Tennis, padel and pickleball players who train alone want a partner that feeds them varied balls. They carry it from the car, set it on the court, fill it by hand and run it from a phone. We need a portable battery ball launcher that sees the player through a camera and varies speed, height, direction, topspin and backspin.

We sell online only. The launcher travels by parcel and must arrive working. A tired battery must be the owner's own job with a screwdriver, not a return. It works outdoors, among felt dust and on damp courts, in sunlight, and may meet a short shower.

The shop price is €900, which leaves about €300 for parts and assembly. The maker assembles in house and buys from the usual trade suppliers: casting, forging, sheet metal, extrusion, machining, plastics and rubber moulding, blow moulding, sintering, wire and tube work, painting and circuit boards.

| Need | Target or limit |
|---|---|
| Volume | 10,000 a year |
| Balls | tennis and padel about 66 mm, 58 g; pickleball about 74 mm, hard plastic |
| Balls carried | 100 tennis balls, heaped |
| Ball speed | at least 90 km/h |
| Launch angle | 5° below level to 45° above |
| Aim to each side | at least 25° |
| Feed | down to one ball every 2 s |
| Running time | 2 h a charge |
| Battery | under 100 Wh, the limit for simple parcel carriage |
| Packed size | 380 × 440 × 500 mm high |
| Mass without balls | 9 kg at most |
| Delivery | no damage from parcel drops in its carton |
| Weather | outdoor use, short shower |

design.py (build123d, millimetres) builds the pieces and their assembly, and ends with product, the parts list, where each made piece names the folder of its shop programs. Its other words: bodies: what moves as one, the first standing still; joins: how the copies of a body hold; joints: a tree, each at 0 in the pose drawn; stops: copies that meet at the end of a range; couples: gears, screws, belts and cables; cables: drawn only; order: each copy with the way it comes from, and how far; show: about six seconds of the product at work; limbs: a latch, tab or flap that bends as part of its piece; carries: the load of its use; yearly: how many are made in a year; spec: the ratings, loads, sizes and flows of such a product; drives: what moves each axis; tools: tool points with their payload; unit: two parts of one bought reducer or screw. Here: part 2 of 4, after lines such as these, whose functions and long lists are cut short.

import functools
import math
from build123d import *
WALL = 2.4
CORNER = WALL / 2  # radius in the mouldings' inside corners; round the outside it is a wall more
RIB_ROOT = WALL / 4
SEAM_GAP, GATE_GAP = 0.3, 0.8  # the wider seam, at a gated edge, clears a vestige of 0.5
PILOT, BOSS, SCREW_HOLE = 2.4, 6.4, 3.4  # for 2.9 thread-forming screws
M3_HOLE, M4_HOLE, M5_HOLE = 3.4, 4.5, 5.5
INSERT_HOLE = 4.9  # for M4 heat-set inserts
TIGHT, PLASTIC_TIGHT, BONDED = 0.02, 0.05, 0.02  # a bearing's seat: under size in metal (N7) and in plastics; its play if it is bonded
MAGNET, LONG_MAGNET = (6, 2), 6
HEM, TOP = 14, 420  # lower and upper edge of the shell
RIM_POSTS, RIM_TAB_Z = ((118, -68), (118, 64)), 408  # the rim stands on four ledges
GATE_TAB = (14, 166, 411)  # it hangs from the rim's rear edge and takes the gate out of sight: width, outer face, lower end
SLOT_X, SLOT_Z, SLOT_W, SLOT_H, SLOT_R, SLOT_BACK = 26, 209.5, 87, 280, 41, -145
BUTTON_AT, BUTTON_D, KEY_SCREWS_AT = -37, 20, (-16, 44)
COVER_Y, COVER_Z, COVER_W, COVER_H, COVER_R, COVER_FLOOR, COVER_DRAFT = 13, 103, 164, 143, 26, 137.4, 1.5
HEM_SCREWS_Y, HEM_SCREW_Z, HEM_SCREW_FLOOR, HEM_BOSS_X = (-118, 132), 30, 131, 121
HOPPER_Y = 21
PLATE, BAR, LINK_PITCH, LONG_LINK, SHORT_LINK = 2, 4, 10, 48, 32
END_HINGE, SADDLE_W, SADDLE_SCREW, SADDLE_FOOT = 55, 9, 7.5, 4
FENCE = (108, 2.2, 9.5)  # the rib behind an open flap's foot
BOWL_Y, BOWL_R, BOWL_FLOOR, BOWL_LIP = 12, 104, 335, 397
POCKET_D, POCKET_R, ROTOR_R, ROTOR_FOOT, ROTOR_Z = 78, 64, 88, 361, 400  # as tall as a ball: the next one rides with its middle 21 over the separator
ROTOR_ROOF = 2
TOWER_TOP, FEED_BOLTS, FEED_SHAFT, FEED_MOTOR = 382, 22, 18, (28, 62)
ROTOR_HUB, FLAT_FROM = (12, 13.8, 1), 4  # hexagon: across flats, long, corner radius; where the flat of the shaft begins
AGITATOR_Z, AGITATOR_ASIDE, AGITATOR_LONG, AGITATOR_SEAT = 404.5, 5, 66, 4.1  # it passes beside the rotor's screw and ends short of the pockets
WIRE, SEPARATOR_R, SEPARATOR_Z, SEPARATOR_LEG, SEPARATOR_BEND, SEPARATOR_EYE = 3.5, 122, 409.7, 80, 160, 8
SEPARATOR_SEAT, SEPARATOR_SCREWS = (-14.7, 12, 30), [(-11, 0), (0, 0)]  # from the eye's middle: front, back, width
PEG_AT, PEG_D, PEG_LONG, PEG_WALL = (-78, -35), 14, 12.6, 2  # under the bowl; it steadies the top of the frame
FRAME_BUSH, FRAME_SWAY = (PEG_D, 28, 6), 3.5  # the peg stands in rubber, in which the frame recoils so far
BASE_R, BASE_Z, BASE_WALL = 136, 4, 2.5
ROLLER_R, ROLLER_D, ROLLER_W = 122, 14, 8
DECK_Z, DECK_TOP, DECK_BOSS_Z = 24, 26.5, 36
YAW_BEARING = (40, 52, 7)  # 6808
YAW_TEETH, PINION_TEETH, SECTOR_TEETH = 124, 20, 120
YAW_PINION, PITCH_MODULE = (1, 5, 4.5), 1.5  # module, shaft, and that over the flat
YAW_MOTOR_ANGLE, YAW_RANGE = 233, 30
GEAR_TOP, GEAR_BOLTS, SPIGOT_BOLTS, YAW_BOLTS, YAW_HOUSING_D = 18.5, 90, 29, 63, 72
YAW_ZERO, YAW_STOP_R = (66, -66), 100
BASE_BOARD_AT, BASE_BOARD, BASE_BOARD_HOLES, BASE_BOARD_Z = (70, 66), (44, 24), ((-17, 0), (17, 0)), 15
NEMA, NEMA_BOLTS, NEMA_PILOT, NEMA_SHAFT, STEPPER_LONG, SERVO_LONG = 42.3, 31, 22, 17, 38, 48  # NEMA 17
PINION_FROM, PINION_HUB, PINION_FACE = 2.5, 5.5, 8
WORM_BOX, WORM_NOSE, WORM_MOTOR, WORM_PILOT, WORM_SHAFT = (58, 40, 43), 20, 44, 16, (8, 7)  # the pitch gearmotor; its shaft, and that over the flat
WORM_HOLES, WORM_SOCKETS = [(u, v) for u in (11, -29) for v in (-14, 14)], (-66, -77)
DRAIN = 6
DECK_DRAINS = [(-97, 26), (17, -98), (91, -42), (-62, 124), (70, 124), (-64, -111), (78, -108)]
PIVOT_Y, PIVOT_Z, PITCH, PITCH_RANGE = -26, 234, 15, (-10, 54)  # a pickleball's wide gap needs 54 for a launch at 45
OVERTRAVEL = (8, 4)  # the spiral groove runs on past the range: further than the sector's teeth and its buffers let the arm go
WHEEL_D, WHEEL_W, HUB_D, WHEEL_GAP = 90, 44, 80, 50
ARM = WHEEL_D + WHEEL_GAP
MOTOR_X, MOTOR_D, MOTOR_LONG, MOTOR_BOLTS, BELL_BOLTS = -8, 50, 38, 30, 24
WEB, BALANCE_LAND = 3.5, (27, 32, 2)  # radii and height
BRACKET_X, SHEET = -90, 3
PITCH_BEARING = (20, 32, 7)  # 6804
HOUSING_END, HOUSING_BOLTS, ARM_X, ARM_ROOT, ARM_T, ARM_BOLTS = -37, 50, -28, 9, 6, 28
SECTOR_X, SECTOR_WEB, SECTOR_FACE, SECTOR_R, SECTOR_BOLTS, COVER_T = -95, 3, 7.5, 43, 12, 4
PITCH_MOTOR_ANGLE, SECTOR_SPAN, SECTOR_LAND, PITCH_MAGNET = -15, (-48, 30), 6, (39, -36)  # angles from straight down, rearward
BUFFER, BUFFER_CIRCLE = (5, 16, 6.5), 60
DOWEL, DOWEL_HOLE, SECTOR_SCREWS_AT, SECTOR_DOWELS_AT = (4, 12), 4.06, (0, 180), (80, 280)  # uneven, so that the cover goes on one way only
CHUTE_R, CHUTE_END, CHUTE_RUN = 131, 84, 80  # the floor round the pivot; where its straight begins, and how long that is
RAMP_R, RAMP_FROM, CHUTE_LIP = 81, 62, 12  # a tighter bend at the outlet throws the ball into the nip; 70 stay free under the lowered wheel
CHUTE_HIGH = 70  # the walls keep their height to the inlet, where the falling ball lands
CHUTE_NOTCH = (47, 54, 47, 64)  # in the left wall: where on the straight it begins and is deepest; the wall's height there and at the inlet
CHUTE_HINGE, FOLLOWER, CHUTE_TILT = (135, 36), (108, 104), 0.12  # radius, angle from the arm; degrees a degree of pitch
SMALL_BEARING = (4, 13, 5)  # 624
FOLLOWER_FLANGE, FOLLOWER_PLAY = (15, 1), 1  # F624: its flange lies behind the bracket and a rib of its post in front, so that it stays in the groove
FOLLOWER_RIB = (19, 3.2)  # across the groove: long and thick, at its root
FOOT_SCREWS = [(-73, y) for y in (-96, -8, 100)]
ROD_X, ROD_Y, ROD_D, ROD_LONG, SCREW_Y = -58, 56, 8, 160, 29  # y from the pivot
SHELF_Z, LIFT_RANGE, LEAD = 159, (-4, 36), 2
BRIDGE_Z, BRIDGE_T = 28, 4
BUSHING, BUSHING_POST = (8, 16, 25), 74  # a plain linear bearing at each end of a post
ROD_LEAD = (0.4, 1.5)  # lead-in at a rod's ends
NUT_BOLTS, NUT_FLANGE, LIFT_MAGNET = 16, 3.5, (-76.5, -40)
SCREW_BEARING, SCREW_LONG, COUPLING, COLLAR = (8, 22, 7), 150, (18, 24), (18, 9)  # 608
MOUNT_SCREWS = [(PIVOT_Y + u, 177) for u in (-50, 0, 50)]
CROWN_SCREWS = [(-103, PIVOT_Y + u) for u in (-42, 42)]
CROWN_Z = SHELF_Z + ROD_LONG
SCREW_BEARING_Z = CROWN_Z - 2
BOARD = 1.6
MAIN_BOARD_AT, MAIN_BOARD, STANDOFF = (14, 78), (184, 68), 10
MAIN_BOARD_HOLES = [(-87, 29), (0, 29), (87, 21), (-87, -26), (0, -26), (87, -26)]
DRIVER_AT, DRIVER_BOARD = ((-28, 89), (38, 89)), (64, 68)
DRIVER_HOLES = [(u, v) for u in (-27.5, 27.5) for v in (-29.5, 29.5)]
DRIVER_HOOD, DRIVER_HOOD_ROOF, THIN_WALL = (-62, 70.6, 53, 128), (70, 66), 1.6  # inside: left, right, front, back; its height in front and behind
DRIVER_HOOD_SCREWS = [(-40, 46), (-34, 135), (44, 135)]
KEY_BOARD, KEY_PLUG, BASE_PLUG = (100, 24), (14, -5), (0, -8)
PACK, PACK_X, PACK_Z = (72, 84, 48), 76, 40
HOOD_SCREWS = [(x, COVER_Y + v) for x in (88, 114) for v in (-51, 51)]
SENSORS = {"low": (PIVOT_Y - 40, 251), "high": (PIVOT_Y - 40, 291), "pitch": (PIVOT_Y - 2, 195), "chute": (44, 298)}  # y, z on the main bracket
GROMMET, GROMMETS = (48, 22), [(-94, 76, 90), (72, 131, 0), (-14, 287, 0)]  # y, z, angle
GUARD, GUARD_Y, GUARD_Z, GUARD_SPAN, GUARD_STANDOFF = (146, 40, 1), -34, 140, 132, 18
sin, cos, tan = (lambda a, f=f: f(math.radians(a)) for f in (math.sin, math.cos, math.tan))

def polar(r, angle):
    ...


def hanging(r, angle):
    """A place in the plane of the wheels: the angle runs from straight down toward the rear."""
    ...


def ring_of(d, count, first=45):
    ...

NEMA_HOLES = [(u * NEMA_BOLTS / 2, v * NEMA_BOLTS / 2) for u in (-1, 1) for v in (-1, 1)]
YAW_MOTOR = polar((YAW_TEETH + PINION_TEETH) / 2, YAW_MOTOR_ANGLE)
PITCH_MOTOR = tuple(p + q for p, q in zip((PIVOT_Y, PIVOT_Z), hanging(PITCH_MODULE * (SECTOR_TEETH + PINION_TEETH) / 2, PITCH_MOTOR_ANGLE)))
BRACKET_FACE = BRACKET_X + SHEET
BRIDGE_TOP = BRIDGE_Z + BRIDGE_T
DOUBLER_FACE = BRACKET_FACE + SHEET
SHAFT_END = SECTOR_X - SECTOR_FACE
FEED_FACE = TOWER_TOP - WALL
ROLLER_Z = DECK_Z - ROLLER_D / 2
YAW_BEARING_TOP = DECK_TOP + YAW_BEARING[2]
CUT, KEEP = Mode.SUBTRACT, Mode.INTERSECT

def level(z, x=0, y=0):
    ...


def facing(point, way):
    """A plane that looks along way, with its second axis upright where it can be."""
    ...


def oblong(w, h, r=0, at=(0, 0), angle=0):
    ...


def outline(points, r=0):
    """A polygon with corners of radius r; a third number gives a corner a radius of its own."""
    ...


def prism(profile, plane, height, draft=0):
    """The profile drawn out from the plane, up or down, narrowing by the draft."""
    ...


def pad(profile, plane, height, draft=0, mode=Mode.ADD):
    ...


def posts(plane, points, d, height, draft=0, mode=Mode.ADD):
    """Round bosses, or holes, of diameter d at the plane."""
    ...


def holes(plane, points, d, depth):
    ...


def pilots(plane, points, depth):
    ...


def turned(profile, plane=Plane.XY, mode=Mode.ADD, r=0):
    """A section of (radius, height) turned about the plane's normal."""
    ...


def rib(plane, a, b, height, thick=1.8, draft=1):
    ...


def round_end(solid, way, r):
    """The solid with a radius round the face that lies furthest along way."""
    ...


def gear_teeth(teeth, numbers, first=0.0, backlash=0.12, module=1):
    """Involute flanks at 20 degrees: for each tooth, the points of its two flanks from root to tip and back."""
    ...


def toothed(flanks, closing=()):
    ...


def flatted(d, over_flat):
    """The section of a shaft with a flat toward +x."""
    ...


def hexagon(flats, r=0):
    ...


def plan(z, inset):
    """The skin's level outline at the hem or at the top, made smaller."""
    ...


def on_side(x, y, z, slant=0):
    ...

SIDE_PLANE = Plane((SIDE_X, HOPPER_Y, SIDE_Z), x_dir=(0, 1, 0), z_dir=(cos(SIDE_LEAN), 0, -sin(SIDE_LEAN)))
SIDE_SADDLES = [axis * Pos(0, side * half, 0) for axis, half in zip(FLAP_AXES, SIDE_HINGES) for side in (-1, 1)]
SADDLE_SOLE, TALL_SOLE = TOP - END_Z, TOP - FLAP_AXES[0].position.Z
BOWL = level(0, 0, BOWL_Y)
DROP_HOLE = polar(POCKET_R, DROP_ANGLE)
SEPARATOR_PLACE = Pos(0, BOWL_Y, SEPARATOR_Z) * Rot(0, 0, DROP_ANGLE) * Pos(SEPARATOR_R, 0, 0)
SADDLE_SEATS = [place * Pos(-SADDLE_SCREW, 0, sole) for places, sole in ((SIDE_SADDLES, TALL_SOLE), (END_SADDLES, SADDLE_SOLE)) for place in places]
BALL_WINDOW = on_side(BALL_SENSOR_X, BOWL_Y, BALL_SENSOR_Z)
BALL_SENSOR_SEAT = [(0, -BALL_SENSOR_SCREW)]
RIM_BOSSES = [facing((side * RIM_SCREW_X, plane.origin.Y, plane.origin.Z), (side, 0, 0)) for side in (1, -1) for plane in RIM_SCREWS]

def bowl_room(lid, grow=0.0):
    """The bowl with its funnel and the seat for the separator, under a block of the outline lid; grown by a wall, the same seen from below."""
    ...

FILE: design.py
def saddle_seat(place):
    """Two cheeks that rise in a tall saddle to its bar; on the left they stand on ribs, which lift the saddle."""
    rim, step = Plane(place).offset(TOP - place.position.Z), place.position.Z + TALL_SOLE - TOP
    for side in (-1, 1):
        pad(oblong(BAR + 0.5, 2, at=(0, side * 3.1)), rim.offset(step), -TALL_SOLE - BAR / 2 - 0.2, 0.6)
        if step > 1:
            pad(oblong(19, 2.3, at=(-4.6, side * 3.1)), rim, step, 0.6)
    if step > 1:
        pad(oblong(20, SADDLE_W + 2, 1, at=(-4.6, 0)), rim, -WALL)
        posts(rim, [(-SADDLE_SCREW, 0)], BOSS + 0.3, step, 0.6)


def make_top_rim():
    ledges = [(side * x, y) for x, y in RIM_POSTS for side in (-1, 1)]
    foot, (long, thick, high) = SIDE_PLANE.from_local_coords((0, -1, -PLATE / 2)), FENCE
    seat, bosses = Plane(SEPARATOR_PLACE), [Plane(place) for place in SADDLE_SEATS]
    with BuildPart() as part:
        add(bowl_room(plan(TOP, 1.6 + SEAM_GAP), WALL))
        for plane in RIM_BOSSES:  # for the screws of the side shells
            posts(plane, [(0, 0)], BOSS, -24, -1)
        posts(BALL_WINDOW, [(0, 0)], 9.6, -10, -1)  # the ball sensor's hood and boss
        posts(BALL_WINDOW, BALL_SENSOR_SEAT, BOSS, -10, -1)
        add(bowl_room(oblong(400, 400)), mode=CUT)
        for side in (-1, 1):
            pad(oblong(thick, long, at=(side * (foot.X + (foot.Z - TOP) * tan(1) - thick / 2), HOPPER_Y)), level(TOP), high, 1)
        roots = part.edges().filter_by(Axis.Y).filter_by_position(Axis.Z, TOP - 0.1, TOP + 0.1)
        fillet(roots, CORNER)
        for place in SIDE_SADDLES:
            saddle_seat(place)
        pad(oblong(76, 13, 6.5, at=(0, -134)), level(TOP), 2, 55)  # finger lip
        posts(level(TOP - 1), ledges, BOSS + 0.3, RIM_TAB_Z + 1 - TOP + 1, 1)
        posts(level(RIM_TAB_Z + 1), ledges, BOSS - 0.05, -1, 40)
        pad(oblong(GATE_TAB[0], WALL, at=(0, GATE_TAB[1] - WALL / 2)), level(TOP - WALL), GATE_TAB[2] - TOP + WALL, 0.6)
        for plane in bosses:
            if plane.origin.Z < TOP + 1:
                posts(plane.offset(-1), [(0, 0)], BOSS + 0.3, -11, 1)
            pilots(plane, [(0, 0)], -10)
        for u, _ in SEPARATOR_SCREWS:  # two ribs, notched for the separator's legs
            rib(seat, (u, -SEPARATOR_SEAT[2] / 2 + 0.5), (u, SEPARATOR_SEAT[2] / 2 - 0.5), WIRE - 0.1, 3)
        for side in (-1, 1):
            leg = Location(polar(SEPARATOR_EYE, side * SEPARATOR_BEND / 2), side * (SEPARATOR_BEND / 2 + 90))
            pad(leg * oblong(22, WIRE + 0.1, at=(5, 0)), seat, WIRE, -1, CUT)
        rib(seat, (0, 0), (SEPARATOR_EYE - WIRE / 2 - 0.3, 0), WIRE - 0.1, 2.4)
        posts(seat, SEPARATOR_SCREWS, BOSS + 0.2, WIRE - 0.1, 1)
        posts(seat.offset(-1), SEPARATOR_SCREWS, BOSS + 0.2, -6.5, 1)
        pilots(seat.offset(WIRE), SEPARATOR_SCREWS, -9)
        r, tip = PEG_D / 2 - 0.15, -PEG_LONG  # it slides in its bush as the bowl is loaded
        peg = [(0, 1), (r + CORNER + 0.3, 1), (r + CORNER + 0.3, 0), (r + 0.1, 0, CORNER), (r - 0.05, tip + 2), (r - 1, tip)]  # with a lead-in
        turned([*peg, (r - PEG_WALL + 0.2, tip), (r - PEG_WALL, 0, CORNER), (0, 0)], level(BOWL_FLOOR - WALL, *PEG_AT))
        with BuildPart(mode=CUT):
            posts(level(RIM_TAB_Z), ledges, PILOT, 10, 0.6)
            for plane in RIM_BOSSES:
                posts(plane, [(0, 0)], PILOT, -18, 0.6)
            posts(BOWL.offset(BOWL_FLOOR + 0.5), [DROP_HOLE], POCKET_D, -4)
            posts(BOWL.offset(TOWER_TOP + 1), [(0, 0)], 14.2, -5)
            posts(BOWL.offset(TOWER_TOP + 1), ring_of(FEED_BOLTS, 4), M3_HOLE, -5)
            posts(BALL_WINDOW, [(0, 0)], 6.1, -11, 1)
            posts(BALL_WINDOW, BALL_SENSOR_SEAT, PILOT, -7.5, 0.6)
    return part.part


def rotor_star(inset=0.0):
    with BuildSketch() as star:
        Circle(ROTOR_R - inset)
        with PolarLocations(POCKET_R, 4, 45):
            Circle(POCKET_D / 2 + inset, mode=CUT)
        fillet([v for v in star.vertices() if math.hypot(v.X, v.Y) > ROTOR_R - 4 and abs(v.Y) > 1], 4.5 - inset)
    return star.sketch.face()


ROTOR_HUB_Z = FEED_FACE + FLAT_FROM


def make_rotor_hub():
    with BuildPart() as part:
        pad(hexagon(ROTOR_HUB[0], ROTOR_HUB[2]), level(0), ROTOR_HUB[1])
        pad(flatted(6.05, 5.55), level(0), ROTOR_HUB[1], mode=CUT)  # 6 mm shaft with a flat
    return part.part


def rotor_arms(depth=0.0):
    """The four arms as a solid; depth runs from 0 at their outside to 1 at their inside."""
    sections = [(ROTOR_FOOT, 1.7 * depth), (ROTOR_Z - ROTOR_ROOF * depth, 0.5 + 1.8 * depth)]
    arms = Solid.make_loft([(level(z) * rotor_star(inset)).outer_wire() for z, inset in sections], ruled=True)
    return round_end(arms, (0, 0, 1), ROTOR_ROOF * (1.5 - depth))


def rotor_moulding():
    shaft_end, hub_top = FEED_FACE + FEED_SHAFT, AGITATOR_Z + 4.5
    with BuildPart() as part:
        add(rotor_arms())
        add(rotor_arms(1), mode=CUT)
        turned([(0, 385), (9.3, 385), (9.7, ROTOR_Z - 1), (9.5, hub_top), (0, hub_top)])
        fillet(part.edges(Select.NEW), ROTOR_ROOF / 2)
        loft([level(z) * hexagon(ROTOR_HUB[0] + play, ROTOR_HUB[2]) for z, play in ((ROTOR_HUB_Z, 0.45), (shaft_end, 0.15))], ruled=True, mode=CUT)
        holes(level(shaft_end), [(0, 0)], M3_HOLE, 3)
        turned([(0, shaft_end + 2), (7.2, shaft_end + 2, ROTOR_ROOF / 2), (7.4, hub_top), (0, hub_top)], mode=CUT)
    return part.part


def make_feed_rotor():
    with BuildPart() as part:
        add(rotor_moulding())
        holes(on_side(-10, AGITATOR_ASIDE, AGITATOR_Z), [(0, 0)], AGITATOR_SEAT, 20)
    return part.part


def make_agitator():
    with BuildPart() as part:
        Cylinder(2, AGITATOR_LONG)
        chamfer(part.edges().filter_by(GeomType.CIRCLE), 0.5)
    return part.part


def make_separator():  # a fork of spring wire over the drop hole that holds the next ball back; the stalled rotor bends it with 520 MPa
    ends = [Vector(*polar(SEPARATOR_EYE, side * SEPARATOR_BEND / 2), 0) for side in (-1, 1)]
    tips = [p + Vector(*polar(SEPARATOR_LEG, side * (SEPARATOR_BEND / 2 + 90)), 0) for p, side in zip(ends, (-1, 1))]
    with BuildPart() as part:
        with BuildLine() as path:
            Line(tips[0], ends[0])
            ThreePointArc(ends[0], (SEPARATOR_EYE, 0), ends[1])
            Line(ends[1], tips[1])
        with BuildSketch(Plane(tips[0], z_dir=ends[0] - tips[0])):
            Circle(WIRE / 2)
        sweep(path=path.wire())
    return part.part


SEPARATOR_CLAMP = [(-16, -12.5, 2), (10.5, -10, 7), (10.5, 10, 7), (-16, 12.5, 2)]


def make_separator_clamp():
    return pierced_plate(outline(SEPARATOR_CLAMP), [(SCREW_HOLE, SEPARATOR_SCREWS)], COVER_SHEET)


# ================================================================ Base and yaw joint
BASE_FLOOR = BASE_Z + BASE_WALL
YAW_STOP_ANGLE = 135
ROLLERS = [Rot(0, 0, a) * on_side(ROLLER_R, 0, ROLLER_Z).location for a in (0, 90, 180, 270)]
BASE_BOARD_PLACE = Pos(*BASE_BOARD_AT, BASE_BOARD_Z) * Rot(0, 0, -45)


def base_moulding(stock):
    floor, bore = level(BASE_FLOOR), YAW_BEARING[0] / 2
    with BuildPart() as part:
        rim = [(BASE_R, BASE_Z, CORNER + BASE_WALL), (BASE_R - 0.3, 12.5), (BASE_R - 2.2, 12.5), (BASE_R - 2.5, BASE_FLOOR, CORNER)]
        top = YAW_BEARING_TOP - 0.1  # hollow spigot for the yaw bearing
        seat = [(bore + 1.4, DECK_TOP), (bore + 1.5 * stock, DECK_TOP), (bore + stock, top - 0.5), (bore - 0.5, top), (bore - 2.3, top)]
        turned([(0, BASE_Z), *rim, (bore + 1.8, BASE_FLOOR, CORNER), *seat, (bore - 2.8, BASE_FLOOR, CORNER), (0, BASE_FLOOR)])
        for angle in range(0, 360, 30):
            rib(floor.offset(-1), polar(bore + 1, angle), polar(ROLLER_R - 9 if angle % 90 == 0 else BASE_R - 1.5, angle), 3, 2)
        posts(floor, ring_of(SPIGOT_BOLTS, 3, 105), BOSS + 0.6, top - BASE_FLOOR, 0.7)
        posts(floor, ring_of(GEAR_BOLTS, 4, 0), BOSS + 0.4, GEAR_TOP - BASE_WALL - BASE_FLOOR, 1)
        board_bosses = [tuple((BASE_BOARD_PLACE * Pos(*p)).position)[:2] for p in BASE_BOARD_HOLES]
        posts(floor, board_bosses, BOSS + 0.4, BASE_BOARD_Z - BASE_FLOOR, 1)
        posts(floor, [YAW_ZERO], 10.4, 21 - BASE_FLOOR, 1)
        stops = [polar(YAW_STOP_R, YAW_STOP_ANGLE + side * (YAW_RANGE + 8)) for side in (-1, 1)]
        posts(floor, stops, 9, 21 - BASE_FLOOR, 1)
        for angle in (0, 90, 180, 270):  # cheeks of the rollers
            for side in (-1, 1):
                pad(Rot(0, 0, angle) * oblong(3.8, 12, 1, at=(ROLLER_R + side * (ROLLER_W / 2 + 2.3), 0)), floor, ROLLER_Z + 4.5 - BASE_FLOOR, 0.6)
        pilots(level(top), ring_of(SPIGOT_BOLTS, 3, 105), -12)
        posts(level(BASE_Z), ring_of(SPIGOT_BOLTS, 3, 105), 4, top - 14 - BASE_Z, 1, CUT)  # the tall bosses are cored from below
        pilots(level(GEAR_TOP - BASE_WALL), ring_of(GEAR_BOLTS, 4, 0), -9)
        pilots(level(BASE_BOARD_Z), board_bosses, -9)
        posts(level(21), stops, 5, BASE_FLOOR - 21, 1, CUT)
        holes(level(21), [YAW_ZERO], MAGNET[0] + 0.15, -MAGNET[1])
        posts(level(21 - MAGNET[1]), [YAW_ZERO], 4.6, BASE_FLOOR + MAGNET[1] - 21, 1, CUT)
        pad(Rot(0, 0, 45) * oblong(12, 7, at=(bore, 0)), level(YAW_BEARING_TOP), BASE_FLOOR - YAW_BEARING_TOP, 1, CUT)  # the board's lead enters the spigot
        holes(floor, ring_of(2 * ROLLER_R - 18, 12, 15), DRAIN, -BASE_WALL)
        for place in ROLLERS:
            holes(Plane(place).offset(-10), [(0, 0)], 3.95, 20)
    return part.part


def make_base():
    return base_moulding(0)


def make_support_roller():
    r, w = ROLLER_D / 2, ROLLER_W / 2
    with BuildPart() as part:
        turned([(2.1, -w), (3.8, -w), (4.2, -w + 0.6), (r - 0.5, -w + 0.6), (r - 0.2, -w + 1), (r, 0), (r - 0.2, w - 1), (r - 0.5, w - 0.6), (4.2, w - 0.6), (3.8, w), (2.1, w), (2.05, 0)])
    return part.part


def make_yaw_gear():
    with BuildPart() as part:
        pad(toothed(gear_teeth(YAW_TEETH, range(YAW_TEETH), YAW_MOTOR_ANGLE + 180 / YAW_TEETH, 0.3)), level(GEAR_TOP), -7.5)
        posts(level(GEAR_TOP - 7.5), [(0, 0)], YAW_TEETH - 8, 7.5 - BASE_WALL, 2, CUT)
        holes(level(GEAR_TOP), [(0, 0)], YAW_BEARING[0] + 3.4, -3)
        holes(level(GEAR_TOP), ring_of(GEAR_BOLTS, 4, 0), SCREW_HOLE, -3)
        holes(level(GEAR_TOP), ring_of(GEAR_BOLTS - 10, 4), 20, -3)
    return part.part


def pinion_teeth(module):
    return toothed(gear_teeth(PINION_TEETH, range(PINION_TEETH), module=module))


def pinion(module, shaft, over_flat):
    """On the flat of a shaft; z runs from the motor's face."""
    with BuildPart() as part:
        pad(pinion_teeth(module), level(PINION_FROM + PINION_HUB), PINION_FACE)
        posts(level(PINION_FROM), [(0, 0)], 14, PINION_HUB)
        pad(flatted(shaft + 0.05, over_flat + 0.05), level(0), 20, mode=CUT)
        holes(on_side(1, 0, PINION_FROM + 2.7), [(0, 0)], 3, 7)
    return part.part


def make_pinion():
    return pinion(*YAW_PINION)


def make_pitch_pinion():
    return pinion(PITCH_MODULE, *WORM_SHAFT)


def make_yaw_housing():
    r, (_, outer, wide) = YAW_HOUSING_D / 2, YAW_BEARING
    with BuildPart() as part:
        turned([(outer / 2, 0.4), (outer / 2 + 0.4, 0), (r - 0.4, 0), (r, 0.4), (r, wide + 2), (outer / 2 - 1.5, wide + 2), (outer / 2 - 1.5, wide), (outer / 2, wide)])
        holes(level(0), ring_of(YAW_BOLTS, 4, 0), 3, wide + 2)
    return part.part


YAW_COVER, YAW_COVER_HOLES = YAW_BEARING[0] + 3, [(16, [(0, 0)]), (SCREW_HOLE, ring_of(SPIGOT_BOLTS, 3, 105))]
COVER_SHEET = 2


def pierced_plate(blank, punched, thick):
    with BuildPart() as part:
        pad(blank, level(0), thick)
        for d, places in punched:
            holes(level(0), places, d, thick)
    return part.part


def make_yaw_cover():
    return pierced_plate(oblong(YAW_COVER, YAW_COVER, YAW_COVER), YAW_COVER_HOLES, COVER_SHEET)


DRIVER_SCREWS = [(x + u, y + v) for x, y in DRIVER_AT for u, v in DRIVER_HOLES]
YAW_MOTOR_SCREWS = [(YAW_MOTOR[0] + u, YAW_MOTOR[1] + v) for u, v in NEMA_HOLES]
YAW_SENSOR_SCREW = (YAW_ZERO[0] + 9, YAW_ZERO[1])
HEM_BOSSES = [facing((side * HEM_BOSS_X, y, HEM_SCREW_Z), (side, 0, 0)) for side in (1, -1) for y in HEM_SCREWS_Y]


def make_deck():
    floor, high, r = level(DECK_TOP), DECK_BOSS_Z - DECK_TOP, YAW_HOUSING_D / 2
    with BuildPart() as part:
        pad(plan(HEM, WALL + 1.2), level(DECK_Z), DECK_TOP - DECK_Z)
        for y in HEM_SCREWS_Y:
            rib(floor, (-HEM_BOSS_X + 10, y), (HEM_BOSS_X - 10, y), 7)
        for x in (FOOT_SCREWS[0][0], HOOD_SCREWS[0][0]):
            rib(floor, (x, HEM_SCREWS_Y[0]), (x, HEM_SCREWS_Y[1]), 7)
        for angle in (0, 90, 180, 270):
            rib(floor, polar(r + 1, angle + 12), polar(ROLLER_R, angle + 12), 6.5)
        for inner, tall in ((ROLLER_R - 1, 6), (r + 0.25, 3)):  # over the rollers' track; round the bearing housing
            turned([(inner, DECK_TOP), (inner + 2, DECK_TOP), (inner + 1.8, DECK_TOP + tall), (inner + 0.15, DECK_TOP + tall)])
        for y in (-28, 28):  # rails under the battery
            rib(floor, (PACK_X, COVER_Y + y), (130, COVER_Y + y), PACK_Z - DECK_TOP, 2.2)
        fillet(part.edges().filter_by_position(Axis.Z, DECK_TOP, DECK_TOP + 0.1).filter_by(GeomType.BSPLINE, reverse=True), RIB_ROOT)
        for plane in HEM_BOSSES:  # notches for the shell's screw bosses
            pad(oblong(40, 22, at=(plane.origin.X + 20 * plane.z_dir.X, plane.origin.Y)), level(DECK_Z), 3, mode=CUT)
        posts(floor, FOOT_SCREWS, 10, high, 1)
        posts(floor, DRIVER_SCREWS + HOOD_SCREWS + DRIVER_HOOD_SCREWS, BOSS + 0.4, high, 1)
        for plane in HEM_BOSSES:
            pad(oblong(11, 10, at=(plane.origin.X - 5.5 * plane.z_dir.X, plane.origin.Y)), floor, HEM_SCREW_Z + 4.8 - DECK_TOP, 0.6)
            holes(plane, [(0, 0)], 6, -12)
        posts(level(DECK_Z), [polar(YAW_STOP_R, YAW_STOP_ANGLE)], 9, -9, 1)
        posts(level(DECK_Z - 9), [polar(YAW_STOP_R, YAW_STOP_ANGLE)], 4.6, 9, 1, CUT)
        posts(level(DECK_BOSS_Z), FOOT_SCREWS, INSERT_HOLE, -9, 0.6, CUT)
        pilots(level(DECK_BOSS_Z), DRIVER_SCREWS + HOOD_SCREWS + DRIVER_HOOD_SCREWS, -9.5)
        holes(floor, DECK_DRAINS, DRAIN, -3)
        holes(floor, [(0, 0)], YAW_BEARING[1] - 3, -3)
        holes(floor, [YAW_MOTOR], NEMA_PILOT + 0.3, -3)
        holes(floor, ring_of(YAW_BOLTS, 4, 0) + YAW_MOTOR_SCREWS + [YAW_SENSOR_SCREW], M3_HOLE, -3)
    return part.part


HOOD_ROOF = PACK_Z + PACK[2] + 0.4


def hood_room(grow=0.0):
    section = oblong(100, PACK[1] + 2.8 + 2 * grow, 2.5 + grow, at=(PACK_X + 49 - grow, COVER_Y))
    return round_end(prism(section, level(DECK_BOSS_Z), HOOD_ROOF + grow - DECK_BOSS_Z, 1), (0, 0, 1), 1 + grow)


def hood_end():
    return prism(oblong(100, 200, at=(175, COVER_Y)), level(HOOD_ROOF + 3), -60, 3.5)


def make_battery_hood():
    """Open below and toward the right cover; the pack slides in on the deck's rails."""
    with BuildPart() as part:
        add(hood_room(2))
        pad(oblong(44, 114, 4, at=(102, COVER_Y)), level(DECK_BOSS_Z), WALL)
        add([hood_room(), hood_end()], mode=CUT)
        holes(level(DECK_BOSS_Z), HOOD_SCREWS, SCREW_HOLE, WALL)
    return part.part


def driver_room(grow=0.0):
    (left, right, front, back), roof = DRIVER_HOOD, [z + grow for z in DRIVER_HOOD_ROOF]
    with BuildPart() as room:
        pad(outline([(left - 20, front - grow, 0), (right + grow, front - grow), (right + grow, back + grow), (left - 20, back + grow, 0)], 2 + grow), level(DECK_BOSS_Z), 40, 1)
        pad(outline([(front - 5, 0), (back + 5, 0), (back + 5, roof[1]), (front - 5, roof[0])]), on_side(left - 30, 0, 0), 200, mode=KEEP)
        fillet(room.faces().sort_by(Axis.Z)[-1].edges().sort_by(Axis.X)[1:], THIN_WALL / 2 + grow)
    return room.part


def driver_hood_end():
    return prism(oblong(100, 200, at=(DRIVER_HOOD[0] - 47, DRIVER_AT[0][1])), level(DECK_BOSS_Z + 42), -44, 3.5)


def make_driver_hood():
    """It sheds what drips from the bowl to the rear, past the wheel drivers; their leads and cooling air pass its open left end."""
    with BuildPart() as part:
        add(driver_room(THIN_WALL))
        for x, y in DRIVER_HOOD_SCREWS:
            pad(oblong(12, 16, 3, at=(x, y + math.copysign(3, DRIVER_AT[0][1] - y))), level(DECK_BOSS_Z), 2)
        add([driver_room(), driver_hood_end()], mode=CUT)
        holes(level(DECK_BOSS_Z), DRIVER_HOOD_SCREWS, SCREW_HOLE, 2)
    return part.part


# ================================================================ Main bracket and pitch joint, for the most part
# These pieces are drawn in the plane of the wheels: first axis to the rear, second up, third along x.
WHEEL_PLANE = Plane.YZ.location
PIVOT = WHEEL_PLANE * Pos(PIVOT_Y, PIVOT_Z, 0)
SWING = PIVOT * Rot(0, 0, -PITCH)
about_pivot = lambda points: [(PIVOT_Y + u, PIVOT_Z + w) for u, w in points]
HOUSING_SCREWS = about_pivot(ring_of(HOUSING_BOLTS, 4))
PITCH_MOTOR_SCREWS = [(PITCH_MOTOR[0] + u, PITCH_MOTOR[1] + v) for u, v in WORM_HOLES]
STANDOFFS = [(MAIN_BOARD_AT[0] - u, MAIN_BOARD_AT[1] + v) for u, v in MAIN_BOARD_HOLES]
BEND_R = 4
GUARD_SCREWS = [(side * GUARD_SPAN / 2, 0) for side in (-1, 1)]
GUARD_STANDOFFS = [(GUARD_Y + u, GUARD_Z + v) for u, v in GUARD_SCREWS]
WINDOWS = [(-30, 76, 66, 38), (58, 78, 66, 38), (-2, 130, 36, 22), (37, 238, 32, 72), *((y, z, *GROMMET[::-1 if angle else 1]) for y, z, angle in GROMMETS)]  # y, z, wide, tall
FOOT_SPAN, FOOT_TO, CROWN_SPAN, CROWN_TO = (-112, 116), -65, (PIVOT_Y - 54, PIVOT_Y + 54), -111
MOUNT_HALF, MOUNT_TOP, SHELF_TO = 67, 187, -36


def spiral(pitch):
    """The follower's place at that launch angle, in the pivot's frame: it lies on a spiral."""
    tilted = Pos(*HINGE_AT) * Rot(0, 0, CHUTE_TILT * (pitch - PITCH)) * Pos(Vector(FOLLOWER_AT) - Vector(HINGE_AT))
    return (Rot(0, 0, -pitch) * tilted).position


def spiral_slot():
    low, high, r = PITCH_RANGE[0] - OVERTRAVEL[0], PITCH_RANGE[1] + OVERTRAVEL[1], SMALL_BEARING[1] / 2
    with BuildSketch() as slot:
        SlotArc(Wire([Edge.make_three_point_arc(*[spiral(pitch) for pitch in (high, (low + high) / 2, low)])]), 2 * r + 0.5)  # an arc within 0.3 of the spiral
    return Pos(PIVOT_Y, PIVOT_Z) * slot.sketch.face()


def flange(span, outside, face, up, tip):
    """A leg bent square from a web in the plane of the wheels. outside: the height of its outer face; face: the web's far side;
    up: 1 if the web stands above the leg; tip: where the leg ends along x."""
    way = math.copysign(1, tip - face)
    point = lambda out, high: (outside + up * high, face + way * out)
    long, r = abs(tip - face), BEND_R + SHEET
    section = outline([point(0, r + 1), (*point(0, 0), r), point(long, 0), point(long, SHEET), (*point(SHEET, SHEET), BEND_R), point(SHEET, r + 1)])
    pad(section, Plane.YZ.offset(span[0]), span[1] - span[0])


def upright(z):
    """A level plane at the height z, for a piece in the plane of the wheels: its points are (x, y)."""
    return Plane((0, z, 0), x_dir=(0, 0, 1), z_dir=(0, 1, 0))


WEB_LOW, WEB_HIGH = DECK_BOSS_Z + BEND_R + SHEET, CROWN_Z - BEND_R - SHEET
BRACKET_REAR = [(FOOT_SPAN[1], 276, 20), (80, WEB_HIGH - 6, 10), (CROWN_SPAN[1], WEB_HIGH - 6, 3)]

BRACKET_FRONT = [(CROWN_SPAN[0], 222, 12), (FOOT_SPAN[0], 194, 12)]
PIVOT_HOLES = [(PITCH_BEARING[1] + 4.2, [(PIVOT_Y, PIVOT_Z)]), (M4_HOLE, HOUSING_SCREWS)]  # diameter, places
BRACKET_HOLES = [*PIVOT_HOLES, (WORM_PILOT + 0.2, [PITCH_MOTOR]), (M4_HOLE, MOUNT_SCREWS + PITCH_MOTOR_SCREWS), (M3_HOLE, list(SENSORS.values())), (4.2, STANDOFFS + GUARD_STANDOFFS)]
CLINCH_HOLE = 5.4  # M4 self-clinching nut


def make_main_bracket():
    plate = level(BRACKET_X)
    with BuildPart() as part:
        pad(outline([*((y, WEB_LOW) for y in FOOT_SPAN), *BRACKET_REAR, *((y, WEB_HIGH) for y in CROWN_SPAN[::-1]), *BRACKET_FRONT]), plate, SHEET)
        flange(FOOT_SPAN, DECK_BOSS_Z, BRACKET_X, 1, FOOT_TO)
        flange(CROWN_SPAN, CROWN_Z, BRACKET_FACE, -1, CROWN_TO)
        for y, z, wide, tall in WINDOWS:
            pad(oblong(wide, tall, 8, at=(y, z)), plate, SHEET, mode=CUT)
        pad(spiral_slot(), plate, SHEET, mode=CUT)
        for d, places in BRACKET_HOLES:
            holes(plate, places, d, SHEET)
        holes(upright(DECK_BOSS_Z), FOOT_SCREWS, M5_HOLE - 0.5, SHEET)
        holes(upright(CROWN_Z), CROWN_SCREWS, CLINCH_HOLE, -SHEET)
    return part.part


def make_gear_guard():
    """It keeps the cables out of the pitch gears."""
    return pierced_plate(oblong(*GUARD[:2], 6), [(M3_HOLE, GUARD_SCREWS)], GUARD[2])


def make_pitch_housing():
    bore, wide, flange_top = (PITCH_BEARING[1] - TIGHT) / 2, PITCH_BEARING[2], DOUBLER_FACE + 6
    with BuildPart() as part:
        turned([
            (bore, BRACKET_X + 0.4), (bore + 0.4, BRACKET_X), (bore + 1.6, BRACKET_X), (bore + 2, BRACKET_X + 0.4), (bore + 2, DOUBLER_FACE), (30, DOUBLER_FACE), (30, flange_top), (bore + 3, flange_top),
            (bore + 3, HOUSING_END - 0.4), (bore + 2.6, HOUSING_END), (bore + 0.4, HOUSING_END), (bore, HOUSING_END - 0.4), (bore, HOUSING_END - wide), (bore - 1.5, HOUSING_END - wide), (bore - 1.5, BRACKET_X + wide), (bore, BRACKET_X + wide),
        ])
        holes(level(DOUBLER_FACE), ring_of(HOUSING_BOLTS, 4), 4, 6)
    return part.part


JOURNAL = PITCH_BEARING[0] - 0.01
COVER_TURN = PITCH + PITCH_MAGNET[1]  # the cover's lobe lies over the magnet
SECTOR_SCREWS, SECTOR_DOWELS = ([polar(SECTOR_BOLTS / 2, COVER_TURN + a) for a in angles] for angles in (SECTOR_SCREWS_AT, SECTOR_DOWELS_AT))
ARM_DOWEL = [(0, ARM_BOLTS / 2)]


def make_pitch_shaft():
    r = JOURNAL / 2
    with BuildPart() as part:
        turned([
            (0, SHAFT_END), (r - 0.5, SHAFT_END), (r, SHAFT_END + 0.5), (r, HOUSING_END), (r + 1.7, HOUSING_END), (r + 1.7, HOUSING_END + 1.5), (18, HOUSING_END + 1.5),
            (18, ARM_X), (5.98, ARM_X), (5.98, ARM_X + 3.5), (5.5, ARM_X + 4), (0, ARM_X + 4),
        ])
        holes(level(ARM_X), ring_of(ARM_BOLTS, 4), 4, HOUSING_END + 1.5 - ARM_X)
        holes(level(ARM_X), ARM_DOWEL, DOWEL[0], HOUSING_END + 1.5 - ARM_X)
        holes(level(SHAFT_END), SECTOR_SCREWS, 4, 11)
        holes(level(SHAFT_END), SECTOR_DOWELS, DOWEL[0], 10)
    return part.part


BUFFERS = ring_of(BUFFER_CIRCLE, 4, 45 + PITCH_MAGNET[1])
BUFFER_FLOOR = SHAFT_END + BUFFER[2]


def make_pitch_sector():
    """It turns freely on the shaft's end; the lands at the ends of its teeth stop the pinion."""
    step, r = 360 / SECTOR_TEETH, PITCH_MODULE * SECTOR_TEETH / 2
    first, last = (round((a - PITCH_MOTOR_ANGLE) / step) for a in SECTOR_SPAN)
    low, high = SECTOR_SPAN[0] - SECTOR_LAND, SECTOR_SPAN[1] + SECTOR_LAND
    tip, rim, face = r + PITCH_MODULE, r - 1.25 * PITCH_MODULE - 3, level(SECTOR_X)
    web = face.offset(-SECTOR_WEB)
    arc = lambda radius, a, b, count: [hanging(radius, a + (b - a) * k / count) for k in range(count + 1)]
    flanks = gear_teeth(SECTOR_TEETH, range(first, last), PITCH_MOTOR_ANGLE - 90 + step / 2, 0.35, PITCH_MODULE)
    with BuildPart() as part:
        pad(toothed(flanks, arc(rim, SECTOR_SPAN[1] - 1, SECTOR_SPAN[0] + 1, 12)), face, -SECTOR_FACE)
        for a, b in ((low, SECTOR_SPAN[0] + step / 2), (SECTOR_SPAN[1] - step / 2, high)):
            pad(outline(arc(tip, a, b, 2) + arc(rim + 2, b, a, 2)), face, -SECTOR_FACE)
        pad(outline([*arc(rim + 2.5, low, high, 14), hanging(20, high + 70), hanging(20, low - 70)]), face, -SECTOR_WEB)
        posts(face, [(0, 0)], 2 * SECTOR_R, -SECTOR_WEB)
        for angle in (low + 9, PITCH_MOTOR_ANGLE + 5, high - 9):
            rib(web, hanging(SECTOR_R + 5, angle), hanging(rim + 1, angle), -4, 2)
        posts(face, [(0, 0)], 24.4, BRACKET_X - SECTOR_X - 0.1, 1)
        posts(web, [(0, 0)], 25, SECTOR_WEB - SECTOR_FACE, 1)
        posts(web, BUFFERS, BUFFER[1] + 5, SECTOR_WEB - SECTOR_FACE + 0.2, 1)
        posts(web, [hanging(*PITCH_MAGNET)], MAGNET[0] + 3.4, SECTOR_WEB - SECTOR_FACE + 0.2, 1)
        with BuildPart(mode=CUT):
            posts(level(SHAFT_END), [(0, 0)], PITCH_BEARING[0] + 0.15, BRACKET_X - SHAFT_END, -0.6)
            posts(level(BUFFER_FLOOR), BUFFERS, BUFFER[1], -BUFFER[2], -0.6)
            posts(face, BUFFERS, BUFFER[1] - 4, -2)
            posts(level(SHAFT_END + LONG_MAGNET + 0.2), [hanging(*PITCH_MAGNET)], MAGNET[0] + 0.1, -LONG_MAGNET - 0.2, -0.6)
            posts(face, [hanging(*p) for p in ((65, -27), (65, 7))], 22, -SECTOR_WEB)
    return part.part


COVER_PEGS = ring_of(BUFFER_CIRCLE, 4)
COVER_SCREW_HOLES, COVER_DOWEL_HOLES = ([polar(SECTOR_BOLTS / 2, a) for a in angles] for angles in (SECTOR_SCREWS_AT, SECTOR_DOWELS_AT))


def pitch_cover_casting():
    r, top = BUFFER_CIRCLE / 2 * cos(45) + 6.5, level(COVER_T)
    with BuildPart() as part:
        pad(outline([(-r, r), (r, r), (r, -r), (9, -r), (4, -PITCH_MAGNET[0] - 4, 3), (-4, -PITCH_MAGNET[0] - 4, 3), (-9, -r), (-r, -r)], 6), top, -COVER_T, 3)
        posts(top, COVER_PEGS, BUFFER[0], BUFFER[2] - 0.3, 1)
    return part.part


def make_pitch_cover():
    """Dowelled and screwed to the shaft's end; its pegs stand in the sector's buffers, and its lobe shuts the magnet in."""
    with BuildPart() as part:
        add(pitch_cover_casting())
        holes(level(0), COVER_SCREW_HOLES, M4_HOLE, COVER_T)
        holes(level(0), COVER_DOWEL_HOLES, DOWEL_HOLE, COVER_T)
    return part.part


HINGE_AT = hanging(*CHUTE_HINGE)
HINGE_FACE = ARM_X + ARM_ROOT
HINGE_BACK = HINGE_FACE - 2 * SMALL_BEARING[2]
MOTOR_SCREWS = ring_of(MOTOR_BOLTS, 4)
CRANK = (58, 88)  # the arm steps toward the wheel between these radii


def arm_side():
    """The arm seen from the front; it thins toward the motor."""
    back = [(-190, MOTOR_X - ARM_T), (24 - ARM, MOTOR_X - ARM_T), (-CRANK[1] - 2, MOTOR_X - ARM_ROOT), (-CRANK[0] - 2, ARM_X), (30, ARM_X)]
    return outline([(30, HINGE_FACE), (-CRANK[0], HINGE_FACE), (-CRANK[1], MOTOR_X), (-190, MOTOR_X), *back])


@functools.cache
def arm_casting():
    """It hangs straight down from the pivot."""
    with BuildPart() as part:
        with BuildSketch(mode=Mode.PRIVATE) as shape:
            Circle(20.5)
            with Locations((0, -ARM)):
                Circle(24)
            Polygon((-15, 0), (-15, -ARM), (15, -ARM), (15, 0), align=None)
        pad(shape.sketch.face(), level(MOTOR_X), ARM_X - MOTOR_X - 1, 2)
        pad(arm_side(), Plane.YZ.offset(-40), 80, mode=KEEP)
        lug = outline([(4, -18), (10, -46), (HINGE_AT[0] - 8, HINGE_AT[1] - 2), (HINGE_AT[0] + 7, HINGE_AT[1] + 4), (16, -8)])
        pad(lug, level(HINGE_FACE), -ARM_T, 2)
        posts(level(HINGE_FACE), [HINGE_AT], 21, HINGE_BACK - HINGE_FACE, 2)
    return part.part


def make_swing_arm():
    with BuildPart() as part:
        add(arm_casting())
        holes(level(HINGE_FACE), [HINGE_AT], SMALL_BEARING[1] + BONDED, HINGE_BACK - HINGE_FACE)
        holes(level(ARM_X), [(0, 0)], 12, ARM_ROOT)
        holes(level(ARM_X), ring_of(ARM_BOLTS, 4), M4_HOLE, ARM_ROOT)
        holes(level(ARM_X), ARM_DOWEL, DOWEL_HOLE, ARM_ROOT)
        posts(level(ARM_X), [(0, 0)], 13, 1, 45, CUT)
        posts(level(HINGE_FACE), [HINGE_AT], SMALL_BEARING[1] + 1, -1, 45, CUT)
        posts(level(HINGE_BACK), [HINGE_AT], SMALL_BEARING[1] + 1, 1, 45, CUT)
        motor_holes(level(MOTOR_X - ARM_T, 0, -ARM))
    return part.part


def motor_holes(back):
    """Room for the shaft's end, and four countersunk holes for M4 on a 30 circle, from the plate's back."""
    holes(back.offset(-1), [(0, 0)], 12, ARM_T + 2)
    holes(back.offset(-1), MOTOR_SCREWS, M4_HOLE, ARM_T + 2)
    posts(back.offset(-1), MOTOR_SCREWS, 11, 3.5, 45, CUT)


WEB_X = MOTOR_X + MOTOR_LONG
WHEEL_SIDES = (SLOT_X - WHEEL_W / 2, SLOT_X + WHEEL_W / 2)
HUB_RIM = [(HUB_D / 2 - 0.8, WHEEL_SIDES[0]), (HUB_D / 2, WEB_X), (HUB_D / 2 - 0.6, WHEEL_SIDES[1])]


def hub_casting():
    r, (left, right) = HUB_D / 2, WHEEL_SIDES
    with BuildPart() as part:
        turned([*HUB_RIM, (r - 2.3, right), (r - 3.1, WEB_X + WEB, 1.5), (0, WEB_X + WEB), (0, WEB_X), (r - 3.6, WEB_X, 1.5), (r - 2.6, left)])
        inner, outer, high = BALANCE_LAND  # the finished wheel is balanced to G6.3 by drilling into this ring
        turned([(inner, WEB_X + WEB), (outer, WEB_X + WEB), (outer - 0.2, WEB_X + WEB + high), (inner + 0.2, WEB_X + WEB + high)])
    return part.part


def make_wheel_hub():
    with BuildPart() as part:
        add(hub_casting())
        holes(level(WEB_X), [(0, 0)], 8, WEB)  # on the motor's pilot
        holes(level(WEB_X), ring_of(BELL_BOLTS, 4), M4_HOLE, WEB)
    return part.part


def make_wheel_tread():
    """Slightly hollow, so that the ball keeps to the middle."""
    r, (left, right) = WHEEL_D / 2, WHEEL_SIDES
    with BuildPart() as part:
        with BuildSketch(Plane.XZ):
            with BuildLine():
                Polyline((r + 1, left + 5.5), (r + 1, left + 1.5), *HUB_RIM, (r + 1, right - 1.5), (r + 1, right - 5.5))
                ThreePointArc((r + 1, right - 5.5), (r, SLOT_X), (r + 1, left + 5.5))
            make_face()
        revolve(axis=Axis.Z)
    return part.part


# The chute's inside, from its middle: (across, height over the floor, radius). The vee centres a ball; the step steadies the larger ones.
CHUTE_ROOM = [(0, 0, 0), (27, 5.5, CORNER), (29, 13, CORNER + WALL), (39.5, 15, CORNER), (39.5, CHUTE_HIGH, 0)]
CHUTE_BACK = [(0, -WALL, 0), (28.9, 3.5, CORNER + WALL), (30.9, 11, CORNER), (39.5 + WALL, 13, CORNER + WALL), (39.5 + WALL, CHUTE_HIGH, 0)]
CHUTE_PARTING = [tuple((a + b) / 2 for a, b in zip(inside, back)) for inside, back in zip(CHUTE_ROOM, CHUTE_BACK)]
FOLLOWER_AT = hanging(*FOLLOWER)
FOLLOWER_BACK = BRACKET_X - FOLLOWER_PLAY - FOLLOWER_FLANGE[1]
FOLLOWER_FACE, CHUTE_WALL = FOLLOWER_BACK + SMALL_BEARING[2], level(SLOT_X - CHUTE_ROOM[-1][0])


def on_floor(angle, run=0, under=0):
    """A place on the chute's floor, or under it, where it slopes by that angle: first axis into the floor, second toward the inlet."""
    r = RAMP_R if angle < RAMP_FROM else CHUTE_R
    return Pos(*hanging(CHUTE_R - r, RAMP_FROM)) * Rot(0, 0, angle - 90) * Pos(r + under, run)


LUG_PLACES = [on_floor(44, 0, 8), on_floor(CHUTE_END - 4, 0, 8), on_floor(CHUTE_END, CHUTE_RUN - 29, 8)]
CHUTE_LUGS = [tuple(place.position)[:2] for place in LUG_PLACES]


def chute_sweep(section, side):
    """A section led up the ramp, round the upper wheel and on up the straight; side -1 is the half toward the bracket."""
    face = Plane.XZ.location * outline([(-high, SLOT_X + side * out, r) for out, high, r in section])
    bends = [[on_floor(angle).position for angle in (a, (a + b) / 2, b)] for a, b in ((CHUTE_LIP - 5, RAMP_FROM), (RAMP_FROM, CHUTE_END))]
    path = Wire([*(Edge.make_three_point_arc(*bend) for bend in bends), Edge.make_line(bends[1][-1], on_floor(CHUTE_END, CHUTE_RUN + 5).position)])
    return Solid.sweep(on_floor(CHUTE_LIP - 5) * face, path)


def chute_ends(side):
    """What lies beyond the two ends, which lean in a little."""
    ends = ((CHUTE_LIP, 0, -1), (CHUTE_END, CHUTE_RUN, 1))
    return [on_floor(angle, run) * prism(oblong(130, 33, at=(-20, way * 15)), level(SLOT_X + side * 45), -side * 46, 4) for angle, run, way in ends]


def chute_cores(side, section=CHUTE_ROOM):
    """The channel, and in the left half the hollows of the hinge tube and of the follower's post."""
    with BuildPart() as channel:
        add(chute_sweep([*section, (0, CHUTE_HIGH + 3, 0)], side))
        add(chute_ends(side), mode=CUT)
    with BuildPart() as hollows:
        posts(CHUTE_WALL, [FOLLOWER_AT], 15, FOLLOWER_FACE + 10.5 - CHUTE_WALL.origin.Z, 4.2)
        posts(level(SLOT_X), [HINGE_AT], 8.6, HINGE_FACE + 12.5 - SLOT_X, 2)
    return [channel.part, *hollows.solids()[:2 * (side < 0)]]


def hinge_tube():
    """The left half's hinge tube, with the web that joins it to the floor."""
    middle, inward = level(SLOT_X), (on_floor(0, 0, -RAMP_R).position - Vector(HINGE_AT)).normalized()
    with BuildPart() as tube:
        posts(middle, [HINGE_AT], 13, HINGE_FACE + 1 - SLOT_X, 2)
        rib(middle, Vector(HINGE_AT) + inward * 4.5, Vector(HINGE_AT) + inward * 32, -37, 3, 0.8)
        fillet(tube.edges(Select.NEW), CORNER)
        add(chute_cores(-1, CHUTE_PARTING)[0], mode=CUT)
    return tube.part


def chute_half(side):
    """. The halves meet in the middle of the floor."""
    middle = level(SLOT_X)
    with BuildPart() as part:
        add(chute_sweep(CHUTE_ROOM + CHUTE_BACK[::-1], side))
        add(chute_ends(side), mode=CUT)
        for place in LUG_PLACES:
            pad(place * oblong(12, 10, 4, at=(-1, 0)), middle, side * WALL)
        if side > 0:
            holes(middle, CHUTE_LUGS, SCREW_HOLE, WALL)
        else:
            start, deepest, low, high = CHUTE_NOTCH
            notch = [(-CHUTE_HIGH - 1, start), (-low, deepest, 4), (-high, CHUTE_RUN + 2), (-CHUTE_HIGH - 1, CHUTE_RUN + 2)]
            pad(on_floor(CHUTE_END) * outline(notch), middle, -45, mode=CUT)  # the chute sensor looks through it
            posts(middle, CHUTE_LUGS, BOSS + 0.3, -10.5, 1)
            pilots(middle, CHUTE_LUGS, -9)
            add(hinge_tube())
            fillet(part.edges(Select.NEW), CORNER)
            posts(CHUTE_WALL, [FOLLOWER_AT], 20, FOLLOWER_FACE + 1 - CHUTE_WALL.origin.Z, 4.2)
            fillet(part.edges(Select.NEW), CORNER)
            rib_ends = [hanging(FOLLOWER[0] + way * FOLLOWER_RIB[0] / 2, FOLLOWER[1]) for way in (-1, 1)]
            rib(CHUTE_WALL, *rib_ends, BRACKET_FACE + FOLLOWER_PLAY - CHUTE_WALL.origin.Z, FOLLOWER_RIB[1], 0.55)
            add(chute_cores(side), mode=CUT)
            for place, face in ((HINGE_AT, HINGE_FACE), (FOLLOWER_AT, FOLLOWER_FACE)):
                posts(level(face + 1), [place], 8, -1)  # it bears on the inner ring only
                posts(level(face), [place], INSERT_HOLE, 8.5, 0.6, CUT)
    return part.part


def make_left_chute():
    return chute_half(-1)


def make_right_chute():
    return chute_half(1)


# ================================================================ Lift
RODS = [(ROD_X, PIVOT_Y + side * ROD_Y) for side in (-1, 1)]
LEAD_SCREW = (ROD_X, PIVOT_Y + SCREW_Y)
LIFT_MOTOR_SCREWS = [(LEAD_SCREW[0] + u, LEAD_SCREW[1] + v) for u, v in NEMA_HOLES]


MOUNT_EDGE = [(MOUNT_HALF, MOUNT_TOP, 8), (30, PIVOT_Z - 12, 8), (30, PIVOT_Z + 30, 20)]
MOUNT_WEB = [(PIVOT_Y + side * u, z, r) for side in (1, -1) for u, z, r in MOUNT_EDGE[::side]]
MOUNT_HOLES = [*PIVOT_HOLES, (CLINCH_HOLE, MOUNT_SCREWS), (8, [SENSORS["pitch"]])]


def make_lift_mount():
    """. Its web doubles the bracket under the pitch housing."""
    span, shelf = (PIVOT_Y - MOUNT_HALF, PIVOT_Y + MOUNT_HALF), upright(SHELF_Z)
    with BuildPart() as part:
        pad(outline([*((y, SHELF_Z + BEND_R) for y in span), *MOUNT_WEB]), level(BRACKET_FACE), SHEET)
        flange(span, SHELF_Z - SHEET, BRACKET_FACE, 1, SHELF_TO)
        for d, places in MOUNT_HOLES:
            holes(level(BRACKET_FACE), places, d, SHEET)
        holes(shelf, RODS, M4_HOLE, -SHEET)
        posts(shelf.offset(-SHEET), RODS, 9, 2.3, 45, CUT)  # countersunk screws centre the rods
        holes(shelf, [LEAD_SCREW], NEMA_PILOT + 0.3, -SHEET)
        holes(shelf, LIFT_MOTOR_SCREWS, M3_HOLE, -SHEET)
    return part.part


def make_guide_rod():
    with BuildPart() as part:
        r, (off, lead) = ROD_D / 2, ROD_LEAD
        turned([(0, 0), (r - off, 0), (r, lead), (r, ROD_LONG - lead), (r - off, ROD_LONG), (0, ROD_LONG)])
        holes(level(0), [(0, 0)], 4, 10)
        holes(level(ROD_LONG), [(0, 0)], 4, -10)
    return part.part


CARRIAGE_BACK = MOTOR_X - ARM_T
CARRIAGE_MOTOR = on_side(CARRIAGE_BACK, 0, 0)
NUT_SCREWS = [(ROD_X + u, SCREW_Y + v) for u, v in ring_of(NUT_BOLTS, 4)]


CARRIAGE_RODS = [(ROD_X, side * ROD_Y) for side in (-1, 1)]


@functools.cache
def carriage_casting():
    """About the upper wheel's axis; the bridge passes over the pitch housing."""
    top, chin, end = level(BRIDGE_TOP), -22, ROD_Y + 13.5
    with BuildPart() as cheek:
        pad(outline([(-30, BRIDGE_TOP), (30, BRIDGE_TOP), (21, chin, 16), (-21, chin, 16)]), on_side(MOTOR_X, 0, 0), -ARM_T - 1)
        pad(oblong(40, 100, at=(CARRIAGE_BACK - BRIDGE_TOP * tan(1) + 20, 0)), top, chin - BRIDGE_TOP - 1, 1, KEEP)
    with BuildPart() as part:
        pad(outline([(ROD_X - 17.5, -end, 10), (ROD_X + 12, -end, 10), (MOTOR_X, -30), (MOTOR_X, 30), (ROD_X + 12, end, 10), (ROD_X - 17.5, end, 10)]), top, -BRIDGE_T, 3)
        posts(top, CARRIAGE_RODS, 24.5, -BUSHING_POST, 1.3)
        pad(oblong(10, 32, 3, at=LIFT_MAGNET), top, -BRIDGE_T, 3)
        add(cheek.part)
        for side in (-1, 1):  # gussets from the bushings to the motor plate
            pad(outline([(ROD_X + 6, side * (ROD_Y - 9)), (ROD_X + 9, side * (ROD_Y - 5)), (MOTOR_X - 2, side * 26.5), (MOTOR_X - 5, side * 22.6)]), top, -24, 2)
        rib(top, (ROD_X - 13.5, LIFT_MAGNET[1] + 10), (ROD_X - 13.5, SCREW_Y - 12), -7, 3, 3)
        pad(outline([(-44, -30), (-21, -15), (-21, 15), (-44, 16)], 4), level(BRIDGE_Z), BRIDGE_T, 6, CUT)
        pad(oblong(16, 34, 5, at=(ROD_X, -8)), level(BRIDGE_Z), BRIDGE_T, 6, CUT)
    return part.part


def make_lift_carriage():
    top = level(BRIDGE_TOP)
    with BuildPart() as part:
        add(carriage_casting())
        holes(top, CARRIAGE_RODS, BUSHING[1], -BUSHING_POST)  # the bearings are bonded flush with the posts' ends, which meet the stop collars
        for end, way in ((top, -1), (top.offset(-BUSHING_POST), 1)):
            posts(end, CARRIAGE_RODS, BUSHING[1] + 1, way, 45, CUT)
        holes(top, [(ROD_X, SCREW_Y)], 10.5, -BRIDGE_T)
        holes(top, NUT_SCREWS, 3, -BRIDGE_T)
        holes(top, [LIFT_MAGNET], MAGNET[0] + 0.1, -BRIDGE_T)
        motor_holes(CARRIAGE_MOTOR)
    return part.part


def screw_housing_moulding(stock):
    """. It ties the rods to the bracket, holds the screw's bearing and takes the bowl's peg in a rubber bush."""
    under, top, seat = level(CROWN_Z), level(CROWN_Z + 3), level(SCREW_BEARING_Z)
    edge = [(ROD_X + 11, RODS[0][1] - 10), (ROD_X + 16, LEAD_SCREW[1]), (ROD_X + 11, RODS[1][1] + 10), (CROWN_TO, CROWN_SPAN[1] + 4), (CROWN_TO, CROWN_SPAN[0] - 4)]
    with BuildPart() as part:
        pad(outline(edge, 6), under, 3)
        posts(under, RODS, 13, -4, 1)
        posts(under, [LEAD_SCREW], 27.4, SCREW_BEARING_Z - CROWN_Z, 1)
        posts(top, [LEAD_SCREW], 27.4, SCREW_BEARING_Z + SCREW_BEARING[2] + 2.5 - CROWN_Z - 3, 1)
        rib(top, (ROD_X - 10, RODS[0][1] + 4), (ROD_X - 10, LEAD_SCREW[1] - 12), 6, 2.2)
        rib(top, (BRACKET_X - 4, RODS[0][1] + 4), (BRACKET_X - 4, RODS[1][1] - 4), 6, 2.2)
        for y in (PIVOT_Y - 30, PIVOT_Y + 12):
            rib(top, (CROWN_TO + 2, y), (ROD_X + 9, y), 5.5, 2.2)
        _, cup, deep = FRAME_BUSH
        posts(top, [PEG_AT], cup + 4, deep, 1)
        posts(top.offset(deep), [PEG_AT], cup - 0.6, -deep, 0.6, CUT)  # 2 % tight on the rubber
        posts(under.offset(-4), RODS, ROD_D + 0.15, 4, 0.6, CUT)
        holes(seat, [LEAD_SCREW], SCREW_BEARING[1] - PLASTIC_TIGHT - 2 * stock, SCREW_BEARING[2])
        holes(seat, [LEAD_SCREW], SCREW_BEARING[1] - 3, SCREW_BEARING[2] + 3)
        holes(top, RODS + CROWN_SCREWS, M4_HOLE, -3)
        holes(top, [PEG_AT], PEG_D + 2 * FRAME_SWAY, -3)
    return part.part


def make_screw_housing():
    return screw_housing_moulding(0)


# ================================================================ Circuit boards
def bare_board(size, screws, r=3):
    with BuildPart() as part:
        pad(oblong(*size, r), level(0), BOARD)
        holes(level(0), screws, 3.2, BOARD)
    return part.part


KEY_BOARD_HOLES = [(u, 0) for u in KEY_SCREWS_AT]


def make_main_board():
    return bare_board(MAIN_BOARD, MAIN_BOARD_HOLES)


def make_wheel_driver():
    return bare_board(DRIVER_BOARD, DRIVER_HOLES)


def make_button_board():
    return bare_board(KEY_BOARD, KEY_BOARD_HOLES)


def make_base_board():
    return bare_board(BASE_BOARD, BASE_BOARD_HOLES)


# ================================================================ Bought units
def sleeve(bore, outside, low, high):
    with BuildPart() as part:
        posts(level(low), [(0, 0)], outside, high - low)
        holes(level(low), [(0, 0)], bore, high - low)
    return part.part


def inner_ring(size):
    bore, outside, wide = size
    return sleeve(bore, bore + 0.32 * (outside - bore), 0, wide)


def outer_ring(size):
    """With its two seals, which lie a little below its faces."""
    bore, outside, wide = size
    lip, land, r = (bore + 0.32 * (outside - bore)) / 2 + 0.05, (outside - 0.28 * (outside - bore)) / 2, outside / 2
    with BuildPart() as part:
        turned([(lip, 0.3), (land, 0.3), (land, 0), (r, 0), (r, wide), (land, wide), (land, wide - 0.3), (lip, wide - 0.3)])
    return part.part


def make_follower_bearing_outer_ring():
    d, thick = FOLLOWER_FLANGE
    with BuildPart() as part:
        add(outer_ring(SMALL_BEARING))
        add(sleeve(SMALL_BEARING[1], d, 0, thick))
    return part.part


def stepper(long, *sockets):
    """The face is at z = 0; the sockets look along +x."""
    with BuildPart() as part:
        with BuildSketch():
            chamfer(Rectangle(NEMA, NEMA).vertices(), 4)
        extrude(amount=-long)
        posts(level(0), [(0, 0)], NEMA_PILOT, 2)
        for depth in sockets:
            pad(oblong(16, 7), on_side(NEMA / 2, 0, -depth), 4)
        holes(level(0), NEMA_HOLES, 3, -4.5)
        holes(level(2), [(0, 0)], 5.08, -32)
    return part.part
